**Hand-over after visit: door lock cylinder for a van and car spares house**

The customer sells spare locks to garages. They want a key-operated lock cylinder for a car door, supplied with two keys held together as a pair. Volume is 100,000 sets a year. It competes on price, so cost matters a lot.

**Use.** The driver turns the key one way to lock and the other way to unlock. On release it must spring back to the middle. The latch needs 45° each way and 0.3 N m, and moves freely on the way back. People will force it with 1 N m. Life is 20,000 operations.

**Fits into**
- Door skin 0.7 to 1.0 mm thick, fitted from outside. Hole 22.5 mm across, with four notches reaching 25.2 mm across, one narrower than the rest.
- The door's own fork clip: flats 20 mm apart, grooves 1.5 mm wide, starting 1.75 mm behind the skin's outer face.
- Latch fork: 2 mm plate with a slot 6.5 mm wide, driven at 15.3 mm radius. At rest it lies 45° from straight down. Its middle is 41 to 47 mm behind the skin's outer face, depending on the door.
- The vehicle's key section, 7.6 × 2.5 mm. The key slot lies level.

**Limits**
- Visible face at most 38 mm across and 8 mm proud of the skin.
- Nothing behind the skin may swing beyond 22 mm from the axis.
- Set with both keys at most 90 g, to stay in the 100 g postage band when packed.

**Security and feel**
- At least 750 different keys.
- Without the right key it turns no more than 5°.
- The key works either way up and goes in with 15 N at most.

**Environment.** Rain, road salt and dust, −30 to +70 °C. The keyhole must close itself when the key is out. It need not be watertight, but water must not stay in the working parts.

**Design reasoning**

## What the door and the hand ask for

The latch needs 0.3 N m. At 15.3 mm radius that is 300 / 15.3 = 20 N on the fork. A forced key gives 1,000 / 15.3 = 65 N there, and every piece from key to fork carries the 1 N m. The fork can sit anywhere in a 6 mm band, so the driver must be long.

Everything behind the skin has to enter a 22.5 mm hole. That sets the layout more than any other limit.

## Locking inside a 22.5 mm hole

| Option | Sized for this door | Result |
|---|---|---|
| Spring-loaded pins | Plug radius 6.9 + driver 2.4 + closed spring 3 + cover 0.7 = 13.0 mm | Hole radius is 11.25, and 12.6 in the notches: out |
| Five sliding wafers | 4⁵ = 1,024 raw codes | Too few after the cutting rules |
| Six sliding wafers, four depths | 4⁶ = 4,096 raw; 871 in the code book | Chosen |

Among other things, the rules limit the jump between neighbouring cuts to two steps and keep a flat under each wafer. With five wafers the first rule alone leaves 634 codes, short of the 750 asked.

A wafer needs a window of 7.75 mm for the blade. For the deepest cut the window reaches 5.75 mm from the axis, and about 1 mm of web must stand beyond it. That makes the wafer 13.6 mm long and the plug 13.8 mm across. Wafers are 1.2 mm thick at 2.1 mm pitch. Their spring pockets are 1.9 mm wide at the floor and, with draft, 2.1 mm at the mouth, so on one side they would run together. I spring the wafers to alternate sides, which leaves 2.1 mm.

Each wafer spring has ten working turns of 0.18 mm wire: 73,000 × 0.18⁴ / (8 × 1.52³ × 10) = 0.27 N/mm. The key leaves it pressed by 2.2 mm, so it pushes with 0.6 N. On the way in, an uncut edge presses the deepest wafer's spring 1.8 mm further, to 1.1 N. With 7.5 turns it would push with 0.8 N once the key is home, and with all grease gone the key would need about 16 N, over the 15 N allowed.

With the right key each wafer end lies 0.1 mm under the plug's surface. With no key it stands 1.05 mm past the bore, in a channel of the housing. A cut one step wrong shifts a wafer by 0.6 mm, which the channel's edge still catches. Both blade edges carry the same cuts, so the key works either way up.

## Carrying the crank

A bare crank on the plug's tail is the simplest drive. Its hole has 0.15 mm of play over a grip of about 3 mm, so it can tilt 2.8° and move the roller's end by about 1 mm.

Instead the crank grows out of a sleeve that reaches forward over the barrel and runs on three lands. The two supports are then about 18 mm apart and the same movement is about 0.3 mm. The sleeve also encloses the return spring and carries the finger that meets the stops.

The sleeve is 22.3 mm across at most, so it passes the hole. The crank reaches 19.5 mm from the axis. It must enter first, off centre and pointing at a notch. The lock then slides to centre on the 3.4 mm of open arm between tail and crank.

The sleeve holds about 3.7 cm³: 25 g in zinc, 5 g in glass-filled nylon. Zinc would take the set from 80 to about 100 g, so it is nylon.

An acetal roller, 6 mm across and 9.3 mm long, runs in the fork. It covers 39.3 to 48.6 mm behind the skin's face, and the fork plate needs 40 to 48. The roller's last 0.7 mm is rounded, so at the far limit 0.1 mm of the plate lies on the rounding.

## Back to the middle with one spring

Two springs, one for each direction, would need twice the length. One torsion coil does both: its legs pinch a tongue on the housing and the finger in the sleeve. Either way round, the finger carries one leg off while the tongue holds the other.

Wire 0.9 mm, coil 11 mm and 4 turns give 190,000 × 0.9⁴ / (64 × 11 × 4) = 44 N mm per radian. Wound 45° at rest, that is 35 N mm; at 95° it is 73 N mm. With the latch, the fingers supply about 0.37 N m. On a 24 mm wide head that is 370 / 24 = 15 N a side.

Travel ends at 50°, where the finger meets the flanks of two cast ribs.

## Keeping rain out and letting it leave

A sprung steel flap behind the cap shuts the slot. The key's point swings it in by 89°. Its heel stays 0.15 mm clear of the cap, so it closes on its free edge.

Water that gets past runs from the flap's room into the counterbore, down a 3 mm slot, and out through the bezel's rim. A peg on the bezel fits only one notch and keeps that outlet at the bottom. The narrow lug does the same for the housing in the door.

## Materials and processes at 100,000 a year

| Piece | Material | Process and what it asks |
|---|---|---|
| Housing | Zinc | Die-cast along its axis; draft, slides for the clip grooves, bore finished |
| Plug | Zinc | Die-cast across its axis so both die halves draw the slots; journal and groove turned |
| Bezel | PA6 | Moulded; bead low enough to strip |
| Sleeve | PA6-GF30 | Moulded with slides; draft inside and out |
| Roller | Acetal | Moulded |
| Cap | Stainless 304, 0.4 mm | Drawn, pierced, swaged over the plug |
| Shutter | Stainless 304, 0.3 mm | Progressive die |
| Wafers, four depths | Brass C260 | Stamped, tumbled |
| Wafer, shutter and return springs | Stainless 301 | Coiled |
| Crank pin | C10C steel | Cold headed, knurled, zinc plated |
| Key blade | Brass C260 | Stamped, grooved, nickel plated; code cut last |
| Key head | PP | Moulded over the uncut blank |
| Key ring | Spring steel, 0.8 mm | Coiled, nickel plated |

Bought: a 1 × 14 mm pin to ISO 2338 for the shutter, ordered to length because the standard's usual range at 1 mm diameter ends at 10 mm, and a DIN 6799 size 5 E-clip.

## Building one lock to one code

1. Cut two headed blanks to the next code.
2. Lay shutter, spring and pin in the plug; fit the cap and swage its rim.
3. Load springs and coded wafers from one side and stake a lip over each; turn over and repeat. Grease.
4. Slide the plug into the housing and snap on the bezel.
5. Fit the return spring astride the tongue.
6. Press the crank pin through the roller into the crank. Slide the sleeve on and push in the E-clip.
7. Try both keys and join them with the ring.

## Check against the brief

| Target | Verdict |
|---|---|
| Door hole | To be tested: neck (22.3 mm) and lugs (24.9 mm at the flange) fit, but passing the crank through is tight |
| Clip | Met: flats 20 mm apart, grooves 1.5 mm, 1.75 mm behind the seat |
| Face 38 mm, 8 mm proud | Met: 34 and 7.0 mm |
| Swing within 22 mm | Met: 19.5 mm |
| Latch fork | Met: 15.3 mm radius, roller 6.1 mm at most in the 6.5 mm slot; at rest the crank lies 45° from the drain, which points straight down |
| Key either way up | Met: cuts and grooves repeat after half a turn |
| Key section, level slot | Met: 7.6 × 2.5 mm blade; the slot lies at right angles to the drain |
| 0.3 N m at the latch | To be tested over its life: 20 N on the roller bends the pin at about 80 MPa |
| 45° each way | Met: 50° at the stops, less 3° for up to 0.8 mm of play at the roller, leaves 47° |
| Springs back | 35 N mm left at the middle; to be tested cold |
| 90 g | Met: 80 g |
| 750 keys | Met: 871 |
| 5° without the right key | Met in a normal turn: the loosest wafer, at the front, has 0.26 + 0.14 + 0.05 mm of play at 6.4 mm, or 4.0°. Forced with 1 N m, a single wrong wafer dents the zinc and uses up some of that margin; to be tested |
| 15 N to insert | Met when greased: with all six springs at 1.1 N, 6 × 1.1 N × tan(38° + 8.5°) = 7 N, and about 1 N more for friction in the wafers' slots. With all grease gone: 16 × 0.6 / 0.8 = 12 N, an estimate from the seated key's 0.6 N; the dry force on the way in has to be worked out for the worst code, and tested. Whether 0.6 N still pushes a dirty wafer out into its channel has to be tested |
| 1 N m | Not met yet: the crank pin needs a stronger steel, see below; then to be tested |
| Keyhole closes | Met, with a slit of about 0.1 mm at the hinge side |
| Water leaves | Drains provided; a drop stays in the cap's rim, clear of moving parts. To be tested |
| 20,000 operations, salt, −30 to +70 °C | To be tested |
| Low cost | Not costed; prices for pieces and tools are needed before release |

Weak spots that stay open:

- **Crank pin.** With the fork at its farthest, the pin sees 65 × 7.9 = 514 N mm, or 266 MPa at 2.7 mm diameter. Annealed C10C yields below that, so the pin needs a hardened and tempered steel. Its nylon hole sees about 80 MPa at the edge, which must be checked against damp PA6-GF30 at +70 °C; a deeper hole would lower it.
- **Tail flats.** At 1 N m they press about 50 MPa into the sleeve. If the hot nylon can't bear that, the flats must be longer.
- **One wrong wafer alone.** It bears on 1.2 × 0.44 mm at most, less its rounded corner. Forced with 156 N that is 300 MPa or more, which dents the zinc. Only 0.1 mm of dent is left before 5°, so the wafers' ends need less than their 0.3 mm of rounding, to bear on more.
- **Grease.** The easy key depends on it. Should the dry force pass 15 N, the springs or the key's 38° ramps must change.
- **Key ring.** It only keeps the pair together until hand-over.

design.py (build123d, millimetres) builds the pieces and their assembly, and ends with product, the parts list, where each made piece names the folder of its shop programs. Its other words: bodies: what moves as one, the first standing still; joins: how the copies of a body hold; joints: a tree, each at 0 in the pose drawn; stops: copies that meet at the end of a range; followers: pushed along until they touch; springs: their two ends; order: each copy with the way it comes from, and how far; show: about six seconds of the product at work; stands: false if it is held, hung or bolted down; mounted: what a wall, door or bench holds; comes_out: pulls right out; slack: loose by nature, but captive; window: a spring in windows of both bodies; part_of: the larger machine; in_place: wound, tied or threaded where it sits; yearly: how many are made in a year; spec: the ratings, loads, sizes and flows of such a product; turn: leaves its place by turning; aside: pushed off its place meanwhile.

FILE: design.py
"""Car door lock: a six-wafer cylinder with a crank sleeve, and two keys on a ring."""
from math import acos, asin, atan2, cos, degrees, hypot, radians, sin, tan

from build123d import *


# The lock's pieces share one origin: the middle of the cap's face, with z toward the key.
DRAFT, SLEEVE_DRAFT, OPEN_DRAFT, SHUT_DRAFT = 0.6, 1, 2, 3  # on long cast faces that fit; on the sleeve; on the others; where steel shuts on steel
KEYWAY_ANGLE = -45  # from the crank
TRAVEL = 50  # each way

# Key
BLADE_W, BLADE_T, NECK_W = 7.6, 2.5, 9.6
TIP_Z, TIP_R, POINT_ARC, POINT_L, SHOULDER_Z, BLANK_R = -30.6, 0.8, 120, 5.8, -6.6, 1.1
POINT_T, BEVEL_L = 0.7, 3  # the point is bevelled on both faces, so that it finds the keyway
NOTCH_Z, NOTCH_R, NOTCH_DEPTH = -1.6, 2, 0.6
CODE = (0, 2, 1, 2, 1, 3)  # this set's depths, from the shoulder to the point; each set takes the next of the code book's 871 codes
CODE_DEPTHS, CODE_STEP, CUT_FLAT, CUT_R, RAMP = 4, 0.6, 1.5, 1, 38
VEE_X, VEE_W, VEE_ANGLE, VEE_END = -0.4, 1.8, 120, -2
GROOVE_X, GROOVE_W, GROOVE_DEPTH, GROOVE_END = 2.9, 2, 0.5, 0.5  # its end is round
REBATE_X, REBATE_DEPTH, REBATE_END = -1.9, 0.3, -6
HEAD_L, HEAD_W, HEAD_T, HEAD_Z, HEAD_CORNER, HEAD_EDGE = 36, 24, 4.5, 21, 9.5, 1.8
EYE_D, EYE_AT, EYE_EDGE = 4.2, 12, 1
HEEL_L, HEEL_W, HEEL_Z, ANCHOR_D, ANCHOR_PITCH = 21, 15, 17, 4.5, 11
DOT_D, DOT_H, DOT_PITCH, ROW_PITCH = 1.6, 0.4, 2.65, 2.3
DOT_ROWS = [(-4.5, 8), (-4, 8), (-2.5, 6), (-3, 7), (-2.5, 6)]  # from the middle row outward: first dot in pitches, dots
CORNER_DOTS = [(8.7, 9.3), (7.3, 11.7), (5.3, 13.6), (2.8, 14.8), (5.7, 10.3), (3.8, 12.2), (4.3, 8.9)]  # across, along
END_DOTS = [(1.4, -13.4), (-1.4, -13.4), (0, 8.7), (0, 15.3)]
RING_D, RING_WIRE, RING_PITCH, RING_TURNS = 22, 0.8, 0.9, 1.4  # a light ring that keeps the pair together until it is handed over

# Plug and wafers, which run in low-temperature lithium grease
PLUG_D, PLUG_PLAY, PLUG_END = 13.8, 0.05, -24.4
RIM_D, RIM_Z, PLUG_HEAD_D, PLUG_HEAD_Z = 17.4, -3.2, 16, -7.7
SEAT_D, TAIL_D, TAIL_FLATS, TAIL_Z, TAIL_END, TAIL_LEAD = 9.4, 8, 5.2, -31.4, -36.8, 0.5
CLIP_GROOVE_D, CLIP_D, CLIP_T, CLIP_GAP, CLIP_Z = 5, 11, 0.7, 4.1, -34.7  # E-clip DIN 6799 5 and its groove
KEY_PLAY, KEYWAY_END, KEYWAY_DRAFT = 0.1, -23.5, 0.15  # nearly parallel, so that the blade bears at both ends
WARD_PLAY = 0.05  # the wards centre the blade by the milled walls of its grooves, from which the code is cut
FUNNEL_L, FUNNEL_ANGLE, GUIDE_Z = 0.7, 25, -4
WAFER_T, WAFER_W, WAFER_L, WAFER_PITCH, WAFER_Z, WAFER_PLAY, WAFER_CORNER = 1.2, 5, 13.6, 2.1, -9, 0.075, 0.15
WAFER_LEAD = 0.3  # rounds the ends: the channel's edge cams in a wafer that is 0.25 off, and stops one that is a step off
WAFER_WINDOW, WAFER_WINDOW_R = (BLADE_W + 0.15, BLADE_T + 0.3), 0.5
WAFER_OUT = 1.2  # how far a wafer moves out with no key
ARM_Y, ARM_SEAT, ARM_TIP, ARM_ROOT = 4.6, 1.4, 1.4, 3
POCKET_D, POCKET_Y, POCKET_FLOOR = 1.9, 3.6, -3.9
STAKE_T, STAKE_W, STAKE_LAP = 0.5, 1.8, 0.4  # the lips that keep the wafers in the plug
WAFER_SPRING_D, WAFER_SPRING_WIRE, WAFER_SPRING_FREE, WAFER_SPRING_L = 1.7, 0.18, 7.5, ARM_SEAT - POCKET_FLOOR
WAFER_SPRING_TURNS = 10  # working turns, for 0.6 N with the key in; fewer make the key stiff once its grease is gone
WAFER_ZS = [WAFER_Z - i * WAFER_PITCH for i in range(len(CODE))]

# Cap; its rim and the shutter behind it
CAP_T, CAP_R, SWAGE = 0.4, 0.8, 0.7
SLOT_L, SLOT_W, SLOT_R = NECK_W + 0.4, BLADE_T + 0.6, 0.3  # the slot clears the key, so that the keyway takes its torque
DIMPLE_R, DIMPLE_DEPTH, DIMPLE_Z = 1.2, 0.35, -2.2
FLAP_T, FLAP_W, FLAP_L, FLAP_OFFSET, EAR_R, EAR_ROOT, EAR_HOLE = 0.3, 12, 4.9, 1.6, 1.1, 2, 1.1
FLAP_LIFT = 0.2  # only the open flap's edge lies on the key, which so always has a lever on it
FLAP_PLAY = 0.15  # the flap's heel clears the cap, so that it shuts on its free edge and can't wedge ajar
HINGE_D, HINGE_L, HINGE_Y, HINGE_Z = 1, 14, BLADE_T / 2 + FLAP_LIFT + FLAP_OFFSET, -CAP_T - FLAP_PLAY - FLAP_OFFSET
FLAP_OPEN = 90 - degrees(asin((FLAP_OFFSET + FLAP_LIFT) / hypot(FLAP_OFFSET, FLAP_L)) - atan2(FLAP_OFFSET, FLAP_L))
FLAP_SWING = FLAP_OPEN + degrees(asin((FLAP_OFFSET + FLAP_PLAY) / hypot(FLAP_OFFSET, FLAP_L)) - atan2(FLAP_OFFSET, FLAP_L))
ROOM_W, ROOM_YS, ROOM_FLOOR = FLAP_W + 0.2, (-2.5, 4.4), -7.2
ROOM_DRAIN_W, ROOM_DRAIN_X, ROOM_DRAIN_Z = 2.5, 3.4, -6.7  # through the room's low wall, to the side that the spring's leg can't slide to
FLAP_COIL_D, FLAP_WIRE, FLAP_PITCH, FLAP_TURNS, FLAP_LEGS = 1.5, 0.25, 0.3, 14, (4, 3)
FLAP_PRELOAD = 130  # degrees that the spring is wound up with the flap open; over 40 are left when it is shut

# Housing
BORE_D, COUNTERBORE_D = PLUG_D + 2 * PLUG_PLAY, 18.4
FLANGE_D, FLANGE_ZS, DOOR_SEAT_D, DOOR_Z, NOSE_D, NOSE_Z = 30, (-2.8, -4.3), 27, -5.7, 21.5, -1.2
NECK_D, NECK_Z, NECK_FLAT = 22, -10.4, (9.5, 10.3)  # the door's hole is round, 22.5 across, with a notch for each lug
LUG_D, LUG_ARC, LUG_AT = 24.6, 45, 34
INDEX_ARC = 22  # the lowest lug is narrower, so that the lock enters the door one way up only
DRAIN_W, DRAIN_AT = 3, KEYWAY_ANGLE + 90  # straight down in the door
FORK_ACROSS, FORK_W, FORK_Z = 20, 1.5, -8.2  # slots for the door's fork clip, which is not in the set
BARREL_D, BARREL_END, RIB_D, RIB_TOP, RIB_FOOT = 16, -24.3, 18.8, 22, 36
LAND_D, LAND_ARC, LAND_AT, LAND_Z = 19.3, 26, 12, -19.2
TOP_LAND_Z = -14.5  # a third land, under the sleeve's mouth
CHANNEL_W, CHANNEL_D = 5.2, 17.5
FINGER_ARC, FINGER_AT, TONGUE_END = 24, KEYWAY_ANGLE + 90, -31
RIB_STOP = 90 - TRAVEL - FINGER_ARC / 2
COIL_D, COIL_WIRE, COIL_PITCH, COIL_TURNS, COIL_Z, COIL_BEND, COIL_LEG = 11, 0.9, 1, 4, -29.3, 1.2, 2.6
COIL_PRELOAD = 45  # degrees that the return spring is wound up at rest

# Bezel
BEZEL_D, BEZEL_HOLE, BEZEL_Z, BEZEL_LIP = 34, 15, 1.25, 0.5
BROW_D, BROW_Z, BROW_R = 31.4, 0.75, 1.6
BEAD = 0.35  # snaps behind the flange
PEG_W, PEG_H = DRAIN_W + 2, 0.8  # too wide for the drain, it fits only its notch in the flange and keeps the weep hole at the bottom

# Crank sleeve
SLEEVE_D, SLEEVE_BORE, SLEEVE_ZS, SEAM_Z, SEAM_STEP = 22.3, 19.9, (-10.6, -32.6), -25.5, 0.1  # the mould parts at the seam
WINDOW_W, WINDOW_Z, WINDOW_TOP, WINDOW_FLOOR = 4.8, -17.8, -9, -0.6
SLIT_L, SLIT_W, SLIT_Z = 6, 1.4, -24.4
HUB_D, HUB_Z, HUB_R = 16.5, -35.8, 1.2
CRANK_FLAT, CRANK_ZS, CRANK_R, CRANK_TIP_R, CRANK_EDGE = 3, (-40.2, -44.8), 15.3, 4.2, 0.6
FINGER_D, CLIP_WELL, CLIP_PLAY, FIT, TAIL_FIT = 16.3, 8, 0.2, 0.15, 0.05
COIL_REST_DS, COIL_REST_H = (9.8, 12.8), 1.4  # a ring that keeps the return spring's leg well back from the tongue's tip
CORING_XS, CORING_WS, CORING_DEPTH = (4.5, 12), (17.2, 8.8), 2.8  # in the crank's back
ROLLER_D, ROLLER_L, ROLLER_EDGE = 6, 9.3, 0.7
PIN_D, PIN_HEAD_D, PIN_HEAD_H, PIN_L, PIN_GRIP = 2.7, 3.6, 2.4, 14, 0.03


def polar(r, angle):
    return Vector(r * cos(radians(angle)), r * sin(radians(angle)))


def slope(length, angle=DRAFT):
    return abs(length) * tan(radians(angle))


def round_corner(sketch, near, radius):
    fillet(sketch.vertices().sort_by_distance(near)[0], radius)


def sector(inner_d, outer_d, arc, at):
    with BuildSketch() as sketch:
        with BuildLine():
            inner, outer = (CenterArc((0, 0), d / 2, at - arc / 2, arc) for d in (inner_d, outer_d))
            Line(inner @ 0, outer @ 0)
            Line(inner @ 1, outer @ 1)
        make_face()
    return sketch.sketch


def wire(path, d):
    with BuildPart() as part:
        with BuildSketch(Plane(path @ 0, z_dir=path % 0)):
            Circle(d / 2)
        sweep(path=path)
    return part.part


def channels():
    """The two channels that the wafers stand out into; they fall toward the counterbore and its drain."""
    with BuildPart() as part:
        with BuildSketch(Plane.XY.offset(BARREL_END)):
            Circle(CHANNEL_D / 2)
            Rectangle(CHANNEL_D + 1, CHANNEL_W, rotation=KEYWAY_ANGLE, mode=Mode.INTERSECT)
        extrude(amount=PLUG_HEAD_Z - BARREL_END, taper=-DRAFT)
    return part.part


def fork_slot(side, reach=4):
    with BuildPart() as part:
        with BuildSketch(Plane((side * FORK_ACROSS / 2, 0, FORK_Z), (0, 1, 0), (side, 0, 0))):
            Rectangle(LUG_D, FORK_W)
        extrude(amount=reach, taper=-OPEN_DRAFT)
    return part.part


def radial_bar(angle, inner_d, width, zs, taper):
    """From inner_d out past the bezel, between two heights."""
    with BuildPart() as part:
        with BuildSketch(Plane.XY.offset(zs[0]).rotated((0, 0, angle))):
            with Locations((inner_d / 2, 0)):
                Rectangle((BEZEL_D - inner_d) / 2 + 1, width, align=(Align.MIN, Align.CENTER))
        extrude(amount=zs[1] - zs[0], taper=taper)
    return part.part


def drain():
    # Empties the counterbore and the bezel's hollow at their lowest point
    return radial_bar(DRAIN_AT, PLUG_HEAD_D, DRAIN_W, (PLUG_HEAD_Z, 0), -SHUT_DRAFT)


def weep_hole():
    # Lets the water out under the bezel's rim
    return radial_bar(DRAIN_AT, DOOR_SEAT_D, DRAIN_W, (FLANGE_ZS[1], DOOR_Z), -SHUT_DRAFT)


def make_housing(stock=0):
    """With stock: the casting, whose tapered bore is then bored out."""
    front, back = FLANGE_ZS
    with BuildPart() as housing:
        with BuildSketch(Plane.XZ):
            Polygon((0, DOOR_Z), (DOOR_SEAT_D / 2, DOOR_Z), (DOOR_SEAT_D / 2 + 0.2, back), (FLANGE_D / 2, back), (FLANGE_D / 2, front - 0.6),
                    (FLANGE_D / 2 - 0.5, front), (NOSE_D / 2 + 0.2, front), (NOSE_D / 2, NOSE_Z), (0, NOSE_Z), align=None)
        revolve(axis=Axis.Z)
        with BuildSketch(Plane.XY.offset(NECK_Z)):  # four lugs key the neck to the door's hole
            Circle(NECK_D / 2)
            for at in (-LUG_AT, 180 + LUG_AT, 180 - LUG_AT):
                add(sector(BARREL_D, LUG_D, LUG_ARC, at))
            add(sector(BARREL_D, LUG_D, INDEX_ARC, LUG_AT - (LUG_ARC - INDEX_ARC) / 2))
        extrude(amount=DOOR_Z - NECK_Z, taper=-OPEN_DRAFT)
        fillet(housing.edges().group_by(Axis.Z)[0], 0.3)
        with BuildSketch(Plane.YZ):  # a leaning flat between two lugs
            Polygon((-NECK_FLAT[0], NECK_Z), (-NECK_FLAT[1], DOOR_Z), (-LUG_D / 2, DOOR_Z), (-LUG_D / 2, NECK_Z), align=None)
        extrude(amount=polar(NECK_D / 2, LUG_AT + LUG_ARC / 2).X - 0.2, both=True, mode=Mode.SUBTRACT)
        with BuildSketch(Plane.XY.offset(BARREL_END).rotated((0, 0, KEYWAY_ANGLE))):  # a rib covers each channel; its square flank is a stop
            with BuildLine():
                crest = CenterArc((0, 0), RIB_D / 2, -RIB_TOP, RIB_TOP + RIB_STOP)
                Polyline(crest @ 1, polar(BORE_D / 2, RIB_STOP), polar(BARREL_D / 2, -RIB_FOOT), crest @ 0)
            make_face()
            mirror(about=Plane.YZ)
            Circle(BARREL_D / 2)
        extrude(amount=NECK_Z - BARREL_END, taper=-DRAFT)
        with BuildSketch(Plane.XY.offset(LAND_Z)):  # lands that carry the sleeve's mouth
            for at in (LAND_AT, 180 - LAND_AT):
                add(sector(BARREL_D, LAND_D, LAND_ARC, KEYWAY_ANGLE + at))
        extrude(amount=NECK_Z - LAND_Z, taper=-SLEEVE_DRAFT)
        with BuildSketch(Plane.XY.offset(TOP_LAND_Z)):
            add(sector(BARREL_D, LAND_D + 2 * slope(TOP_LAND_Z - LAND_Z, SLEEVE_DRAFT), LAND_ARC / 2, FINGER_AT + 180))
        extrude(amount=NECK_Z - TOP_LAND_Z, taper=-SLEEVE_DRAFT)
        with BuildSketch(Plane.XY.offset(BARREL_END)):  # tongue between the return spring's legs
            add(sector(BORE_D + 0.1, BARREL_D - 0.1, FINGER_ARC, FINGER_AT))
        extrude(amount=TONGUE_END - BARREL_END, taper=DRAFT)
        with BuildSketch(Plane.XY.offset(PLUG_HEAD_Z)):
            Circle(COUNTERBORE_D / 2)
        extrude(amount=-PLUG_HEAD_Z, taper=-OPEN_DRAFT, mode=Mode.SUBTRACT)
        with BuildSketch(Plane.XZ):
            r = BORE_D / 2
            Polygon((0, PLUG_HEAD_Z), (r + 0.3, PLUG_HEAD_Z), (r - stock, PLUG_HEAD_Z - 0.3 - stock), (r - 1.8 * stock, BARREL_END), (0, BARREL_END), align=None)
        revolve(axis=Axis.Z, mode=Mode.SUBTRACT)
        peg_notch = radial_bar(DRAIN_AT + 180, FLANGE_D - 2 * (PEG_H + FIT), PEG_W + FIT, (back, 0), -OPEN_DRAFT)
        add([channels(), fork_slot(1), fork_slot(-1), drain(), peg_notch], mode=Mode.SUBTRACT)
    return housing.part


def make_bezel():
    front, back = FLANGE_ZS
    lip, seat, crown = BEZEL_LIP, FLANGE_D / 2, (BEZEL_HOLE + BROW_D) / 4
    with BuildPart() as bezel:
        with BuildSketch(Plane.XZ) as section:
            with BuildLine():
                ThreePointArc((BEZEL_HOLE / 2, BEZEL_Z), (crown, (BEZEL_Z + BROW_Z) / 2 + 0.15), (BROW_D / 2, BROW_Z))
                Polyline((BROW_D / 2, BROW_Z), (BEZEL_D / 2, back), (BEZEL_D / 2, DOOR_Z), (seat + 0.2, DOOR_Z),
                         (seat - BEAD, back - 0.6), (seat - BEAD, back - 0.2), (seat, back), (seat, front - 0.6), (seat - 0.7, front + 0.24),  # bead and seat for the flange
                         (seat - 0.8, BROW_Z - 1.2), (NOSE_D / 2, lip - 0.6), (COUNTERBORE_D / 2, lip), (BEZEL_HOLE / 2, lip), (BEZEL_HOLE / 2, BEZEL_Z))
            make_face()
            round_corner(section, (BROW_D / 2, BROW_Z), BROW_R)
            round_corner(section, (BEZEL_D / 2, back), BROW_R)
            round_corner(section, (BEZEL_D / 2, DOOR_Z), 0.5)
            round_corner(section, (seat - 0.8, BROW_Z - 1.2), 0.8)
            round_corner(section, (BEZEL_HOLE / 2, BEZEL_Z), 0.3)
        revolve(axis=Axis.Z)
        with BuildSketch(Plane.XY.offset(front + 0.3).rotated((0, 0, DRAIN_AT + 180))):  # peg
            with Locations((seat, 0)):
                Rectangle(2 * PEG_H, PEG_W)
        extrude(amount=back - front - 0.6, taper=OPEN_DRAFT)
        add(weep_hole(), mode=Mode.SUBTRACT)
    return bezel.part


def keyway():
    """The shutter's room, whose far wall slopes into a funnel; the keyway, whose wards take the torque one way and its ledges the other; the slots for the shutter's pin; the room's drain."""
    x, y = BLADE_W / 2 + KEY_PLAY, BLADE_T / 2 + KEY_PLAY
    ward_x, ward_y = GROOVE_X - GROOVE_W / 2 + WARD_PLAY, y - GROOVE_DEPTH
    ledge_x, ledge_y = REBATE_X - WARD_PLAY, y - REBATE_DEPTH
    half = [(-x, -ledge_y), (ledge_x, -ledge_y), (ledge_x, -y), (ward_x, -y), (ward_x, -ward_y), (x, -ward_y)]
    with BuildPart() as part:
        with BuildSketch(Plane.XY.offset(ROOM_FLOOR)):
            with Locations((0, sum(ROOM_YS) / 2)):
                RectangleRounded(ROOM_W, ROOM_YS[1] - ROOM_YS[0], 0.4)
        extrude(amount=-CAP_T - ROOM_FLOOR, taper=-DRAFT)
        with BuildSketch(Plane.YZ):
            Polygon((-y - slope(FUNNEL_L, FUNNEL_ANGLE), ROOM_FLOOR), (ROOM_YS[0] - 0.1, GUIDE_Z), (ROOM_YS[0] - 0.1, ROOM_FLOOR), align=None)
        extrude(amount=ROOM_W, both=True, mode=Mode.SUBTRACT)
        for start, taper in ((ROOM_FLOOR - FUNNEL_L, FUNNEL_ANGLE), (KEYWAY_END, KEYWAY_DRAFT)):
            with BuildSketch(Plane.XY.offset(start)):
                Polygon(*half, *[(-u, -v) for u, v in half], align=None)
            extrude(amount=ROOM_FLOOR - start, taper=-taper)
        with BuildSketch(Plane.XY.offset(HINGE_Z - HINGE_D / 2)):
            with Locations((0, HINGE_Y)):
                Rectangle(HINGE_L + 2 * FIT, HINGE_D + FIT)
        extrude(amount=FLAP_PLAY + FLAP_OFFSET + HINGE_D / 2, taper=-DRAFT)
        with BuildSketch(Plane.XY.offset(ROOM_DRAIN_Z)):  # opens into the counterbore behind the cap's rim
            with Locations((ROOM_DRAIN_X, HINGE_Y)):
                Rectangle(ROOM_DRAIN_W, RIM_D / 2 - HINGE_Y, align=(Align.CENTER, Align.MIN))
        extrude(amount=-CAP_T - ROOM_DRAIN_Z, taper=-SHUT_DRAFT)
    return part.part


def wafer_places():
    """Wafers are sprung to either side in turn."""
    return [Location((0, 0, z), (0, 0, 180 * (i % 2))) for i, z in enumerate(WAFER_ZS)]


def spring_pocket():
    play = WAFER_PLAY - slope(POCKET_FLOOR)
    with BuildPart() as pocket:
        with BuildSketch(Plane.YZ.offset(POCKET_FLOOR)):
            with Locations((POCKET_Y, 0)):
                Circle(POCKET_D / 2)
            with Locations((ARM_Y + play, 0)):  # the way that guides the wafer's arm, flush with its slot
                Rectangle(WAFER_W / 2, WAFER_T + 2 * play, align=(Align.MAX, Align.CENTER))
        extrude(amount=PLUG_D / 2 - POCKET_FLOOR, taper=-DRAFT)
    return pocket.part


def dimples(skin=0):
    """Two dents key the cap to the plug, so that its slot stays over the keyway."""
    with BuildPart() as part:
        with Locations((0, 0, DIMPLE_Z)), PolarLocations(RIM_D / 2 + DIMPLE_R - DIMPLE_DEPTH, 2):
            Sphere(DIMPLE_R - skin)
    return part.part

def make_plug(stock=0, staked=True):
    """With stock: the casting, before its journal, shoulders and groove are turned. Once the wafers are in, a lip is staked over each one's arm."""
    lean, flat, lip = stock / 2, TAIL_FLATS / 2, ARM_SEAT + ARM_TIP + WAFER_OUT
    with BuildPart() as plug:
        with BuildSketch(Plane.XZ) as section:
            Polygon((0, -CAP_T), (0, TAIL_END - stock), (TAIL_D / 2 + stock, TAIL_END - stock), (TAIL_D / 2 + stock, TAIL_Z - stock - lean),
                    (SEAT_D / 2 + stock, TAIL_Z - stock), (SEAT_D / 2 + stock, PLUG_END - stock - lean), (PLUG_D / 2 + stock, PLUG_END - stock),
                    (PLUG_D / 2 + stock, PLUG_HEAD_Z - stock - lean), (PLUG_HEAD_D / 2, PLUG_HEAD_Z - stock), (PLUG_HEAD_D / 2, RIM_Z - SWAGE),
                    (RIM_D / 2, RIM_Z), (RIM_D / 2, -CAP_T), align=None)
            round_corner(section, (RIM_D / 2, 0), CAP_R)
            if not stock:
                chamfer(section.vertices().sort_by_distance((TAIL_D / 2, TAIL_END))[0], TAIL_LEAD)
                with Locations((CLIP_GROOVE_D / 2, CLIP_Z)):
                    Rectangle(TAIL_D, CLIP_T + 0.05, align=(Align.MIN, Align.MAX), mode=Mode.SUBTRACT)
        revolve(axis=Axis.Z)
        with BuildSketch(Plane.XZ):  # the tail's flats and their lead-ins
            Polygon((flat, TAIL_Z), (flat, TAIL_END + TAIL_LEAD), (flat - 2 * TAIL_LEAD, TAIL_END - TAIL_LEAD), (TAIL_D, TAIL_END - TAIL_LEAD),
                    (TAIL_D, TAIL_Z + slope(TAIL_D - flat, OPEN_DRAFT)), align=None)
            mirror(about=Plane.YZ)
        extrude(amount=TAIL_D, both=True, mode=Mode.SUBTRACT)
        with BuildSketch(Plane.YZ):
            with Locations(*[(0, z) for z in WAFER_ZS]):
                Rectangle(WAFER_W + 2 * WAFER_PLAY, WAFER_T + 2 * WAFER_PLAY)
            with Locations((0, TIP_Z)):  # this slot's end stops the key's point
                RectangleRounded(BLADE_T + 0.4, KEYWAY_END + 0.5 - TIP_Z, 0.3, align=(Align.CENTER, Align.MIN))
        extrude(amount=PLUG_D, both=True, taper=-DRAFT, mode=Mode.SUBTRACT)
        pocket = spring_pocket()
        add([keyway(), dimples(), *[place * pocket for place in wafer_places()]], mode=Mode.SUBTRACT)
        if staked:
            with Locations(*wafer_places()), Locations((lip, ARM_Y - STAKE_LAP)):
                Box(STAKE_T, 2 * STAKE_LAP, STAKE_W, align=(Align.MIN, Align.MIN, Align.CENTER))
                with Locations((STAKE_T, 0)):
                    Box(STAKE_W, STAKE_W, STAKE_W, align=(Align.MIN, Align.MIN, Align.CENTER), mode=Mode.SUBTRACT)
    return plug.part


def cut_height(depth):
    return BLADE_W / 2 - depth * CODE_STEP


def make_wafer(depth):
    """The window's edge at -x rides on the key. The arm sits on the spring and stops at the plug's staked lip."""
    flank, back = WAFER_W / 2, ARM_SEAT + ARM_TIP
    with BuildPart() as wafer:
        with BuildSketch() as outline:
            Circle(WAFER_L / 2)
            Rectangle(PLUG_D, WAFER_W, mode=Mode.INTERSECT)
            fillet(outline.vertices(), WAFER_LEAD)
            Polygon((ARM_SEAT, flank), (ARM_SEAT + ARM_ROOT, flank), (back, ARM_Y - 2 * STAKE_LAP), (back, ARM_Y), (ARM_SEAT, ARM_Y), align=None)
            fillet(outline.vertices().filter_by_position(Axis.X, 0, WAFER_W), WAFER_CORNER)
            with Locations((-cut_height(depth), 0)):
                RectangleRounded(*WAFER_WINDOW, WAFER_WINDOW_R, align=(Align.MIN, Align.CENTER), mode=Mode.SUBTRACT)
        extrude(amount=WAFER_T / 2, both=True)
    return wafer.part


def make_wafer_spring():
    # A coil, drawn as a tube of its length with the key in
    with BuildPart() as spring:
        with BuildSketch():
            Circle(WAFER_SPRING_D / 2)
            Circle(WAFER_SPRING_D / 2 - WAFER_SPRING_WIRE, mode=Mode.SUBTRACT)
        extrude(amount=WAFER_SPRING_L)
    return spring.part


def make_cap(swaged=True):
    """The rim is swaged behind the plug's head, and dented into it, after fitting."""
    r, t = RIM_D / 2, CAP_T
    knee = (r + t, RIM_Z - slope(t, 22.5))
    inside, outside = Vector(r - SWAGE, RIM_Z - SWAGE), Vector(r - SWAGE, RIM_Z - SWAGE) + polar(t, -45)
    rim = [inside, outside, knee] if swaged else [(r, RIM_Z - 1.55 * SWAGE), (r + t, RIM_Z - 1.55 * SWAGE)]
    with BuildPart() as cap:
        with BuildSketch(Plane.XZ) as section:
            Polygon((0, 0), (0, -t), (r, -t), (r, RIM_Z), *rim, (r + t, 0), align=None)
            round_corner(section, (r, -t), CAP_R)
            round_corner(section, (r + t, 0), CAP_R + t)
        revolve(axis=Axis.Z)
        if swaged:
            add(dimples() & Cylinder(r + t / 2, RIM_D, mode=Mode.PRIVATE))
            add(dimples(t), mode=Mode.SUBTRACT)
        with BuildSketch():
            RectangleRounded(SLOT_L, SLOT_W, SLOT_R)
        extrude(amount=-t, mode=Mode.SUBTRACT)
    return cap.part


def ear():
    """The shutter's ear below its bend, about the hinge."""
    root = FLAP_OFFSET - 2 * FLAP_T
    with BuildSketch() as sketch:
        Polygon((-EAR_ROOT, root), (-EAR_ROOT, -EAR_R), (EAR_R, -EAR_R), (EAR_R, root - FLAP_T), (0, root - FLAP_T / 2), (0, root), align=None)
        fillet(sketch.vertices().group_by(Axis.Y)[0], EAR_R - 0.1)
        round_corner(sketch, (EAR_R, root), 2 * FLAP_T)
    return sketch.sketch


def make_shutter():
    """Drawn shut, about its hinge, which lies along x."""
    t, edge = FLAP_T, FLAP_W / 2 - 2 * FLAP_T
    with BuildPart() as shutter:
        with BuildSketch(Plane.YZ.offset(FLAP_W / 2)):
            add(ear())
            Circle(EAR_HOLE / 2, mode=Mode.SUBTRACT)
        extrude(amount=-t)
        with BuildSketch(Plane.XZ):
            with Locations((edge, FLAP_OFFSET - 2 * t)):
                add(sector(2 * t, 4 * t, 90, 45))
        extrude(amount=EAR_ROOT)
        mirror(about=Plane.YZ)
        with BuildSketch(Plane.XY.offset(FLAP_OFFSET)) as flap:
            Rectangle(2 * edge, FLAP_L, align=(Align.CENTER, Align.MAX))
            fillet(flap.vertices().group_by(Axis.Y)[0], t)
        extrude(amount=-t)
    return shutter.part


def make_shutter_pin():
    with BuildPart() as pin:
        Cylinder(HINGE_D / 2, HINGE_L, align=(Align.CENTER, Align.CENTER, Align.MIN))
    return pin.part


def shutter_spring_path():
    """About z; x and y are the plug's y and z. Both legs point into the plug: one lies along the room's wall, the other on the open flap."""
    r, (fixed, moving) = FLAP_COIL_D / 2, FLAP_LEGS
    wall = ROOM_YS[1] + slope(HINGE_Z - fixed - ROOM_FLOOR) - HINGE_Y
    first = degrees(atan2(fixed, r) - acos((wall - FLAP_WIRE / 2) / hypot(r, fixed)))
    last = 90 + FLAP_OPEN - degrees(atan2(moving, r) - acos((FLAP_OFFSET - FLAP_T - FLAP_WIRE / 2) / hypot(r, moving)))
    height = FLAP_PITCH * (FLAP_TURNS + (last - first) / 360)
    with BuildLine() as path:
        coil = Helix(FLAP_PITCH, height, r, center=(0, 0, -height / 2), mode=Mode.PRIVATE).rotate(Axis.Z, first)
        Line(coil @ 0 - (coil % 0) * fixed, coil @ 0)
        add(coil)
        Line(coil @ 1, coil @ 1 + (coil % 1) * moving)
    return path.wire()


def make_shutter_spring():
    return wire(shutter_spring_path(), FLAP_WIRE)


def return_spring_path():
    """The legs cross over and pinch the tongue and the finger, which lie on +x."""
    r = COIL_D / 2
    inset = degrees(asin((COIL_BEND - COIL_WIRE / 2) / (r + COIL_BEND)))
    half = FINGER_ARC / 2 - inset
    with BuildLine() as path:
        coil = Helix(COIL_PITCH, COIL_PITCH * (COIL_TURNS + half / 180), r, mode=Mode.PRIVATE).rotate(Axis.Z, -half)
        add(coil)
        for end, side in ((0, -1), (1, 1)):
            centre = coil @ end + polar(COIL_BEND, side * half)
            bend = TangentArc(coil @ end, centre + polar(COIL_BEND, side * (FINGER_ARC / 2 + 90)), tangent=(coil % end) * side)
            Line(bend @ 1, bend @ 1 + (bend % 1) * COIL_LEG)
    return path.wire()


def make_return_spring():
    return wire(return_spring_path(), COIL_WIRE)


def sleeve_r(z):
    return SLEEVE_D / 2 - slope(z - SEAM_Z, SLEEVE_DRAFT) - SEAM_STEP * (z < SEAM_Z)


def windows(reach=12):
    """The wide window over the housing's rib, and the slit behind it."""
    with BuildPart() as part:
        with BuildSketch(Plane.XZ.offset(-WINDOW_FLOOR)):
            with Locations((WINDOW_TOP, WINDOW_Z)):
                RectangleRounded(SLEEVE_D, WINDOW_W, 0.3, align=(Align.MIN, Align.CENTER))
            with Locations((0, SLIT_Z)):
                RectangleRounded(SLIT_L, SLIT_W, 0.3)
        extrude(amount=reach, taper=-SLEEVE_DRAFT)
    return part.part


def clip_well(reach=20):
    # The way in for the E-clip, which also cores the arm
    with BuildPart() as part:
        with BuildSketch(Plane.ZY.offset(-CLIP_WELL)):
            with Locations((CLIP_Z + CLIP_PLAY - slope(CLIP_WELL), 0)):
                Rectangle(CLIP_Z - CRANK_ZS[0] - 0.5, CLIP_D + 1, align=(Align.MAX, Align.CENTER))
        extrude(amount=reach, taper=-DRAFT)
    return part.part


def crank_nook(reach=30):
    """The corner between the arm and the crank, whose face leans toward its tip."""
    face = CRANK_ZS[0]
    with BuildPart() as part:
        with BuildSketch(Plane.XZ):
            Polygon((CRANK_FLAT + 1, SEAM_Z), (CRANK_FLAT + 1, face), (reach, face - slope(reach, SLEEVE_DRAFT)), (reach, SEAM_Z), align=None)
        extrude(amount=SLEEVE_D, both=True)
        with Locations((0, 0, SEAM_Z)):
            Cone(sleeve_r(CRANK_ZS[1]), SLEEVE_D / 2 - SEAM_STEP, SEAM_Z - CRANK_ZS[1], align=(Align.CENTER, Align.CENTER, Align.MAX), mode=Mode.SUBTRACT)
    return part.part


def tail_hole():
    with BuildPart() as part:
        with BuildSketch(Plane.XY.offset(HUB_Z)):
            Circle((TAIL_D + FIT) / 2)
            Rectangle(TAIL_FLATS + TAIL_FIT, TAIL_D + 1, rotation=KEYWAY_ANGLE, mode=Mode.INTERSECT)
        extrude(amount=TAIL_Z - HUB_Z, taper=-DRAFT)
    return part.part


def sleeve_bore():
    # The finger that stands in the bore works the return spring and meets the stops
    length = SLEEVE_ZS[0] - TAIL_Z
    with BuildPart() as part:
        with BuildSketch(Plane.XY.offset(TAIL_Z)):
            Circle(SLEEVE_BORE / 2 - slope(length, SLEEVE_DRAFT))
            add(sector(FINGER_D, SLEEVE_D, FINGER_ARC, FINGER_AT), mode=Mode.SUBTRACT)
        extrude(amount=length, taper=-SLEEVE_DRAFT)
        with BuildSketch(Plane.XY.offset(TAIL_Z)):
            Circle(COIL_REST_DS[1] / 2)
            Circle(COIL_REST_DS[0] / 2, mode=Mode.SUBTRACT)
        extrude(amount=COIL_REST_H, taper=OPEN_DRAFT, mode=Mode.SUBTRACT)
    return part.part


def make_sleeve():
    (mouth, back), (face, rear) = SLEEVE_ZS, CRANK_ZS
    r = sleeve_r(face)
    flank = degrees(acos((r - CRANK_TIP_R) / CRANK_R))
    with BuildPart() as sleeve:
        with BuildSketch(Plane.XZ):
            Polygon((0, mouth), (0, face), (r, face), (SLEEVE_D / 2 - SEAM_STEP, SEAM_Z), (SLEEVE_D / 2, SEAM_Z), (sleeve_r(mouth), mouth), align=None)
        revolve(axis=Axis.Z)
        with BuildSketch(Plane.XY.offset(face)):  # crank
            with BuildLine():
                tip = CenterArc((CRANK_R, 0), CRANK_TIP_R, -flank, 2 * flank)
                root = CenterArc((0, 0), r, flank, 360 - 2 * flank)
                Line(tip @ 1, root @ 0)
                Line(root @ 1, tip @ 0)
            make_face()
        extrude(amount=rear - face, taper=OPEN_DRAFT)
        with BuildSketch(Plane.XZ):  # the arm is what stays below the flat
            Polygon((-SLEEVE_D, back), (-SLEEVE_D, rear), (CRANK_FLAT + slope(rear - back, SLEEVE_DRAFT), rear), (CRANK_FLAT, back), align=None)
        extrude(amount=SLEEVE_D, both=True, mode=Mode.SUBTRACT)
        rim = [edge for edge in sleeve.edges().filter_by(GeomType.LINE, reverse=True) if edge.center().Z < back + 0.1 and edge.center().X < CRANK_FLAT + 0.5]
        fillet(sleeve.edges().group_by(Axis.Z)[0] + rim, CRANK_EDGE)
        with BuildSketch(Plane.XZ) as hub:
            Polygon((0, back), (0, HUB_Z), (HUB_D / 2, HUB_Z), (HUB_D / 2 + 0.1, back), align=None)
            round_corner(hub, (HUB_D / 2, HUB_Z), HUB_R)
        revolve(axis=Axis.Z)
        with BuildSketch(Plane.XY.offset(rear)) as coring:
            (root_x, tip_x), (root_w, tip_w) = CORING_XS, CORING_WS
            Polygon((root_x, -root_w / 2), (tip_x, -tip_w / 2), (tip_x, tip_w / 2), (root_x, root_w / 2), align=None)
            fillet(coring.vertices(), 1)
        extrude(amount=CORING_DEPTH, taper=OPEN_DRAFT, mode=Mode.SUBTRACT)
        add([sleeve_bore(), windows(), clip_well(), crank_nook(), tail_hole()], mode=Mode.SUBTRACT)
        with Locations((CRANK_R, 0, face)):
            Hole((PIN_D - PIN_GRIP) / 2, face - rear)
    return sleeve.part


def make_roller():
    with BuildPart() as roller:
        with BuildSketch():
            Circle(ROLLER_D / 2 + slope(ROLLER_L) / 2)
        extrude(amount=-ROLLER_L, taper=DRAFT)
        fillet(roller.edges().sort_by(Axis.Z)[0], ROLLER_EDGE)
        Hole(PIN_D / 2 + FIT)
    return roller.part


def pin_profile():
    with BuildSketch() as section:
        Polygon((0, PIN_L), (0, -PIN_HEAD_H), (PIN_HEAD_D / 2 - 0.5, -PIN_HEAD_H), (PIN_HEAD_D / 2, 0), (PIN_D / 2, 0),
                (PIN_D / 2, PIN_L - 0.4), (PIN_D / 2 - 0.2, PIN_L), align=None)
        round_corner(section, (PIN_HEAD_D / 2, -PIN_HEAD_H), 1)
    return section.sketch


def make_crank_pin():
    # The shank's end has a straight knurl, 0.2 over its diameter, which passes the roller and bites in the crank; drawn plain
    with BuildPart() as pin:
        with BuildSketch(Plane.XZ):
            add(pin_profile())
        revolve(axis=Axis.Z)
    return pin.part


def make_e_clip():
    # Drawn without its three lobes
    with BuildPart() as clip:
        with BuildSketch():
            Circle(CLIP_D / 2)
            Circle(CLIP_GROOVE_D / 2, mode=Mode.SUBTRACT)
            Rectangle(CLIP_D, CLIP_GAP, align=(Align.MIN, Align.CENTER), mode=Mode.SUBTRACT)
        extrude(amount=CLIP_T)
    return clip.part


def bitting(code):
    """One edge of the blade through its cuts, from the shoulder to the point, as (x, z)."""
    heights = [cut_height(depth) for depth in (0, *code, 0)]
    zs = [WAFER_Z + WAFER_PITCH, *WAFER_ZS, WAFER_ZS[-1] - WAFER_PITCH]
    points = []
    for a, b, z in zip(heights, heights[1:], zs):
        run = slope(b - a, 90 - RAMP)
        top = z - CUT_FLAT / 2 if b > a else z - WAFER_PITCH + CUT_FLAT / 2 + run
        points += [(a, top), (b, top - run)] * (a != b)
    return points


def blade_outline(cuts=()):
    """Without cuts: the key blank."""
    x, neck, heel = BLADE_W / 2, NECK_W / 2, HEEL_Z - HEEL_L / 2
    point = [(x, TIP_Z + POINT_L)]
    shank = [(x, SHOULDER_Z), (neck, SHOULDER_Z + neck - x), (neck, heel), (HEEL_W / 2, heel), (HEEL_W / 2, heel + HEEL_L)]
    half = point + list(cuts)[::-1] + shank
    roots = [p for before, p, after in zip(half, half[1:], half[2:]) if p in cuts and p[0] < max(before[0], after[0])]
    with BuildSketch() as outline:
        with BuildLine():
            tip = CenterArc((0, TIP_Z + TIP_R), TIP_R, -90 - POINT_ARC / 2, POINT_ARC)
            Polyline(tip @ 1, *half, *[(-u, z) for u, z in half[::-1]], tip @ 0)
        make_face()
        for u, z in point + shank + roots:
            for side in (1, -1):
                round_corner(outline, (side * u, z), CUT_R if (u, z) in roots else BLANK_R)
        with Locations((NOTCH_DEPTH - neck - NOTCH_R, NOTCH_Z)):
            Circle(NOTCH_R, mode=Mode.SUBTRACT)
        with Locations((0, HEEL_Z)), GridLocations(0, ANCHOR_PITCH, 1, 2):
            Circle(ANCHOR_D / 2, mode=Mode.SUBTRACT)
    return outline.sketch


def make_key_blade(code=CODE):
    """Cuts and grooves are the same after half a turn, so the key fits either way up. With no code: the uncut blank."""
    face, vee_depth = Plane.XZ.offset(BLADE_T / 2), VEE_W / 2 / tan(radians(VEE_ANGLE / 2))
    with BuildPart() as grooves:
        with BuildSketch(face):
            with Locations((GROOVE_X, GROOVE_END)):
                SlotOverall(-2 * TIP_Z, GROOVE_W, rotation=90, align=(Align.MAX, Align.CENTER))
        extrude(amount=-GROOVE_DEPTH)
        with BuildSketch(face):
            with Locations((REBATE_X, REBATE_END)):
                RectangleRounded(NECK_W, -2 * TIP_Z, CUT_R, align=(Align.MAX, Align.MAX))
        extrude(amount=-REBATE_DEPTH)
        with BuildSketch(Plane((VEE_X, -BLADE_T / 2, VEE_END - VEE_W / 2))):
            Polygon((VEE_W / 2, 0), (0, vee_depth), (-VEE_W / 2, 0), align=None)
        extrude(amount=TIP_Z)
        with Locations(face * Pos(VEE_X, VEE_END - VEE_W / 2, -vee_depth / 2)):
            Cone(0, VEE_W / 2, vee_depth)
        with BuildSketch(Plane.YZ):
            Polygon((-BLADE_T / 2, TIP_Z), (-POINT_T / 2, TIP_Z), (-BLADE_T / 2, TIP_Z + BEVEL_L), align=None)
        extrude(amount=BLADE_W / 2, both=True)
    with BuildPart() as blade:
        with BuildSketch(Plane.XZ):
            add(blade_outline(bitting(code)))
        extrude(amount=BLADE_T / 2, both=True)
        with PolarLocations(0, 2):
            add(grooves.part, mode=Mode.SUBTRACT)
    return blade.part


def grip():
    dots = [(row * ROW_PITCH, (DOT_ROWS[abs(row)][0] + i) * DOT_PITCH) for row in range(1 - len(DOT_ROWS), len(DOT_ROWS)) for i in range(DOT_ROWS[abs(row)][1])]
    dots += [(i * x, j * z) for x, z in CORNER_DOTS for i in (1, -1) for j in (1, -1)] + END_DOTS
    dot_r = (DOT_D**2 / 4 + DOT_H**2) / (2 * DOT_H)
    with BuildPart() as head:
        with BuildSketch(Plane.XZ) as outline:
            with Locations((0, HEAD_Z)):
                Circle(HEAD_L / 2)
                Rectangle(HEAD_W, HEAD_L + 1, mode=Mode.INTERSECT)
            fillet(outline.vertices(), HEAD_CORNER)
        extrude(amount=HEAD_T / 2, both=True)
        fillet(head.faces().filter_by(Axis.Y).edges(), HEAD_EDGE)
        with Locations(Plane.XZ * Pos(0, HEAD_Z + EYE_AT)):
            Hole(EYE_D / 2)
        fillet(head.edges(Select.LAST).filter_by(GeomType.CIRCLE), EYE_EDGE)
        with Locations(*[Location((x, side * (HEAD_T / 2 + DOT_H), HEAD_Z + z), (-90 * side, 0, 0)) for x, z in dots for side in (1, -1)]):
            Sphere(dot_r, arc_size1=10, align=(Align.CENTER, Align.CENTER, Align.MAX))
    return head.part


def make_key_head():
    with BuildPart() as head:
        add(grip())
        add(make_key_blade(), mode=Mode.SUBTRACT)
    return head.part


def make_key_ring():
    height = RING_PITCH * RING_TURNS
    return wire(Helix(RING_PITCH, height, RING_D / 2, center=(0, 0, -height / 2)), RING_WIRE)


PLUG = Plane((0, 0, BEZEL_D / 2), x_dir=(0, -1, 0), z_dir=(1, 0, 0)).location
LOCK = PLUG * Rot(0, 0, -KEYWAY_ANGLE)
HINGE = PLUG * Pos(0, HINGE_Y, HINGE_Z)
FLAP_COIL = HINGE * Plane.YZ.location
COIL = LOCK * Pos(0, 0, COIL_Z) * Rot(0, 0, FINGER_AT)
ROLLER = LOCK * Pos(CRANK_R, 0, CRANK_ZS[1] - 0.2)
WAFERS = [PLUG * place for place in wafer_places()]
RING = Location((35.5, -9.6, 11.7), (-115, 63, 127))
SPARE = Location((34, -50.8, 12.7), (-101, 8, 9))

if __name__ == "__main__":
    blade, head, spring = make_key_blade(), make_key_head(), make_wafer_spring()
    wafers = [make_wafer(depth) for depth in range(CODE_DEPTHS)]
    assembly = Compound(children=[
        LOCK * make_housing(),  # Housing-1
        LOCK * make_bezel(),  # Bezel-1
        PLUG * make_plug(),  # Plug-1
        PLUG * make_cap(),  # Cap-1
        HINGE * Rot(FLAP_OPEN, 0, 0) * make_shutter(),  # Shutter-1
        FLAP_COIL * Pos(0, 0, -HINGE_L / 2) * make_shutter_pin(),  # Shutter pin-1
        FLAP_COIL * make_shutter_spring(),  # Shutter spring-1
        *[place * wafers[0] for place, depth in zip(WAFERS, CODE) if depth == 0],  # Wafer A
        *[place * wafers[1] for place, depth in zip(WAFERS, CODE) if depth == 1],  # Wafer B
        *[place * wafers[2] for place, depth in zip(WAFERS, CODE) if depth == 2],  # Wafer C
        *[place * wafers[3] for place, depth in zip(WAFERS, CODE) if depth == 3],  # Wafer D
        *[place * Location((POCKET_FLOOR, POCKET_Y, 0), (0, 90, 0)) * spring for place in WAFERS],  # Wafer spring
        COIL * make_return_spring(),  # Return spring-1
        LOCK * make_sleeve(),  # Sleeve-1
        LOCK * Pos(0, 0, CLIP_Z - CLIP_T) * make_e_clip(),  # E-clip-1
        ROLLER * make_roller(),  # Roller-1
        ROLLER * Pos(0, 0, -ROLLER_L - FIT) * make_crank_pin(),  # Crank pin-1
        *[place * blade for place in (PLUG, SPARE)],  # Key blade
        *[place * head for place in (PLUG, SPARE)],  # Key head
        RING * make_key_ring(),  # Key ring-1
    ])


def at(place, *point):
    return (place * Pos(*point)).position


def made(folder, material, finish, **words):
    return {"folder": folder, "material": material, "finish": finish, **words}


OUT, IN = [1, 0, 0], [-1, 0, 0]
wafer_copies = [f"Wafer {'ABCD'[depth]}-{CODE[:i + 1].count(depth)}" for i, depth in enumerate(CODE)]
stack = [(f"wafer {i + 1}", copy, f"Wafer spring-{i + 1}", place, place.x_axis.direction) for i, (copy, place) in enumerate(zip(wafer_copies, WAFERS))]
flap_legs = [at(FLAP_COIL, *(shutter_spring_path() @ end)) for end in (0, 1)]
spare_eye = at(SPARE, 0, 0, HEAD_Z + EYE_AT)
coil_legs = [at(COIL, *(return_spring_path() @ end)) for end in (0, 1)]

product = {
    "name": "Car door lock cylinder with two keys",
    "yearly": 100000,
    "pieces": {
        "Housing": made("housing", "zinc", "zinc"),
        "Bezel": made("bezel", "PA6", "#303032 plastic"),
        "Plug": made("plug", "zinc", "zinc", set=True),
        "Cap": made("cap", "stainless steel 304", "stainless steel", set=True),
        "Shutter": made("shutter", "stainless steel 304", "stainless steel"),
        "Shutter pin": {"bought": "ISO2338 1x14", "material": "stainless steel 304"},
        "Shutter spring": made("shutter_spring", "stainless spring steel 301", "stainless steel"),
        **{f"Wafer {letter}": made(f"wafer_{letter.lower()}", "brass C260", "brass") for letter in "ABCD"},
        "Wafer spring": made("wafer_spring", "stainless spring steel 301", "stainless steel"),
        "Return spring": made("return_spring", "stainless spring steel 301", "stainless steel"),
        "Sleeve": made("sleeve", "PA6-GF30", "#1c1d22 plastic"),
        "E-clip": {"bought": "DIN6799 5", "finish": "zinc steel"},
        "Roller": made("roller", "acetal (POM)", "#1c1d22 plastic"),
        "Crank pin": made("crank_pin", "cold-heading steel C10C", "zinc steel"),
        "Key blade": made("key_blade", "brass C260", "nickel"),  # half-hard strip
        "Key head": made("key_head", "PP", "#303032 plastic"),
        "Key ring": made("key_ring", "spring steel", "nickel"),
    },
    "bodies": {
        "housing": ["Housing-1", "Bezel-1", "Return spring-1"],
        "plug": ["Plug-1", "Cap-1", "Shutter pin-1", "Shutter spring-1", "Sleeve-1", "E-clip-1", "Crank pin-1", *[spring for _, _, spring, _, _ in stack]],
        **{name: [copy] for name, copy, *_ in stack},
        "shutter": ["Shutter-1"],
        "roller": ["Roller-1"],
        "key": ["Key blade-1", "Key head-1"],
        "ring": ["Key ring-1"],
        "spare key": ["Key head-2", "Key blade-2"],
    },
    "joins": [
        ["Bezel-1", "Housing-1", "snap"],
        ["Cap-1", "Plug-1", "crimp"],
        ["Crank pin-1", "Sleeve-1", "press"],
        ["Key head-1", "Key blade-1", "overmould"],
        ["Key head-2", "Key blade-2", "overmould"],
    ],
    "joints": [
        {"name": "turn", "type": "hinge", "on": "housing", "moves": "plug", "at": PLUG.position, "axis": OUT, "range": [-TRAVEL, TRAVEL]},
        {"name": "key", "type": "slide", "on": "plug", "moves": "key", "at": PLUG.position, "axis": OUT, "range": [0, 3 - TIP_Z], "comes_out": True},
        *[{"name": name, "type": "slide", "on": "plug", "moves": name, "at": place.position, "axis": way, "range": [-depth * CODE_STEP - KEY_PLAY, WAFER_OUT]}
          for (name, _, _, place, way), depth in zip(stack, CODE)],
        {"name": "shutter", "type": "hinge", "on": "plug", "moves": "shutter", "at": HINGE.position, "axis": HINGE.x_axis.direction, "range": [-FLAP_SWING, 0]},
        {"name": "roller", "type": "hinge", "on": "plug", "moves": "roller", "at": ROLLER.position, "axis": OUT},
        {"name": "ring", "type": "hinge", "on": "key", "moves": "ring", "at": RING.position, "axis": RING.z_axis.direction, "slack": True},
        {"name": "spare key", "type": "hinge", "on": "ring", "moves": "spare key", "at": spare_eye, "axis": RING.z_axis.direction.cross(spare_eye - RING.position).normalized(), "slack": True},
    ],
    "stops": [
        *[{"joint": "turn", "at": end, "between": ["Sleeve-1", "Housing-1"]} for end in (-TRAVEL, TRAVEL)],
        {"joint": "key", "at": 0, "between": ["Key blade-1", "Plug-1"]},
        {"joint": "shutter", "at": -FLAP_SWING, "between": ["Shutter-1", "Cap-1"]},
        *[{"joint": name, "at": WAFER_OUT, "between": [copy, "Plug-1"]} for name, copy, *_ in stack],
    ],
    "followers": [
        *[{"joint": name, "between": [copy, "Key blade-1"], "toward": 1} for name, copy, *_ in stack],
        {"joint": "shutter", "between": ["Shutter-1", "Key blade-1"], "toward": -1},
    ],
    "springs": [
        *[{"copy": spring, "from": ["plug", at(place, POCKET_FLOOR, POCKET_Y, 0)], "to": [name, at(place, ARM_SEAT, POCKET_Y, 0)]} for name, _, spring, place, _ in stack],
        {"copy": "Shutter spring-1", "from": ["plug", flap_legs[0]], "to": ["shutter", flap_legs[1]]},
        {"copy": "Return spring-1", "from": ["housing", coil_legs[0]], "to": ["plug", coil_legs[1]], "window": True},
    ],
    "order": [
        {"group": "flap", "steps": [
            {"put": ["Shutter-1"]},
            {"put": ["Shutter spring-1"], "from": [0, 0, -1], "travel": 8},
            {"put": ["Shutter pin-1"], "from": [0, 1, 0], "travel": 16}]},
        {"group": "plug", "steps": [
            {"put": ["Plug-1"]},
            {"put": ["@flap"], "from": OUT, "travel": 10},
            {"put": ["Cap-1"], "from": OUT, "travel": 8},  # presses the flap flat, which winds the spring
            # The wafers are loaded to the set's code, staked in and greased
            *[{"put": [piece], "from": way, "travel": 16} for _, copy, spring, _, way in stack for piece in (spring, copy)]]},
        {"group": "crank", "steps": [
            {"put": ["Sleeve-1"]},
            {"put": ["Roller-1"], "from": IN, "travel": 5},
            {"put": ["Crank pin-1"], "from": IN, "travel": 16}]},
        *[{"group": f"key {n}", "steps": [{"put": [f"Key blade-{n}"]}, {"put": [f"Key head-{n}"], "from": place.z_axis.direction, "travel": 40}]} for n, place in ((1, PLUG), (2, SPARE))],
        {"put": ["Housing-1"]},
        {"put": ["@plug"], "from": OUT, "travel": 40},
        {"put": ["Bezel-1"], "from": OUT, "travel": 10},
        {"put": ["Return spring-1"], "from": IN, "travel": 14},
        {"put": ["@crank"], "from": IN, "travel": 30},
        {"put": ["E-clip-1"], "from": -LOCK.x_axis.direction, "travel": 18},
        {"put": ["@key 1"], "from": OUT, "travel": 35, "aside": {copy: way * -depth * CODE_STEP for (_, copy, _, _, way), depth in zip(stack, CODE) if depth}},
        {"put": ["@key 2"], "from": [0, -1, 0], "travel": 30},
        {"put": ["Key ring-1"], "in_place": "threaded"},
    ],
    "show": [
        {"move": {"key": 3 - TIP_Z}, "seconds": 1.3},
        {"move": {"key": 0}, "seconds": 1.3},
        *[{"move": {"turn": angle, "ring": -angle}, "seconds": 0.9} for angle in (-TRAVEL, 0, TRAVEL, 0)],
    ],
    "spec": {
        "grams": 80,
        "work": [{"drive": "turn", "by": "finger", "out": "turn", "travel": 2 * TRAVEL, "newtons": 300}],  # N mm, to work the latch
        # A hand's full torque on the key, against a stop or a frozen latch
        "loads": [{"joint": "turn", "newton_metres": 1}, {"on": "Roller-1", "newtons": 65, "way": LOCK.y_axis.direction}],
    },
    "stands": False,
    "mounted": ["Housing-1"],
    "part_of": "car door",
}
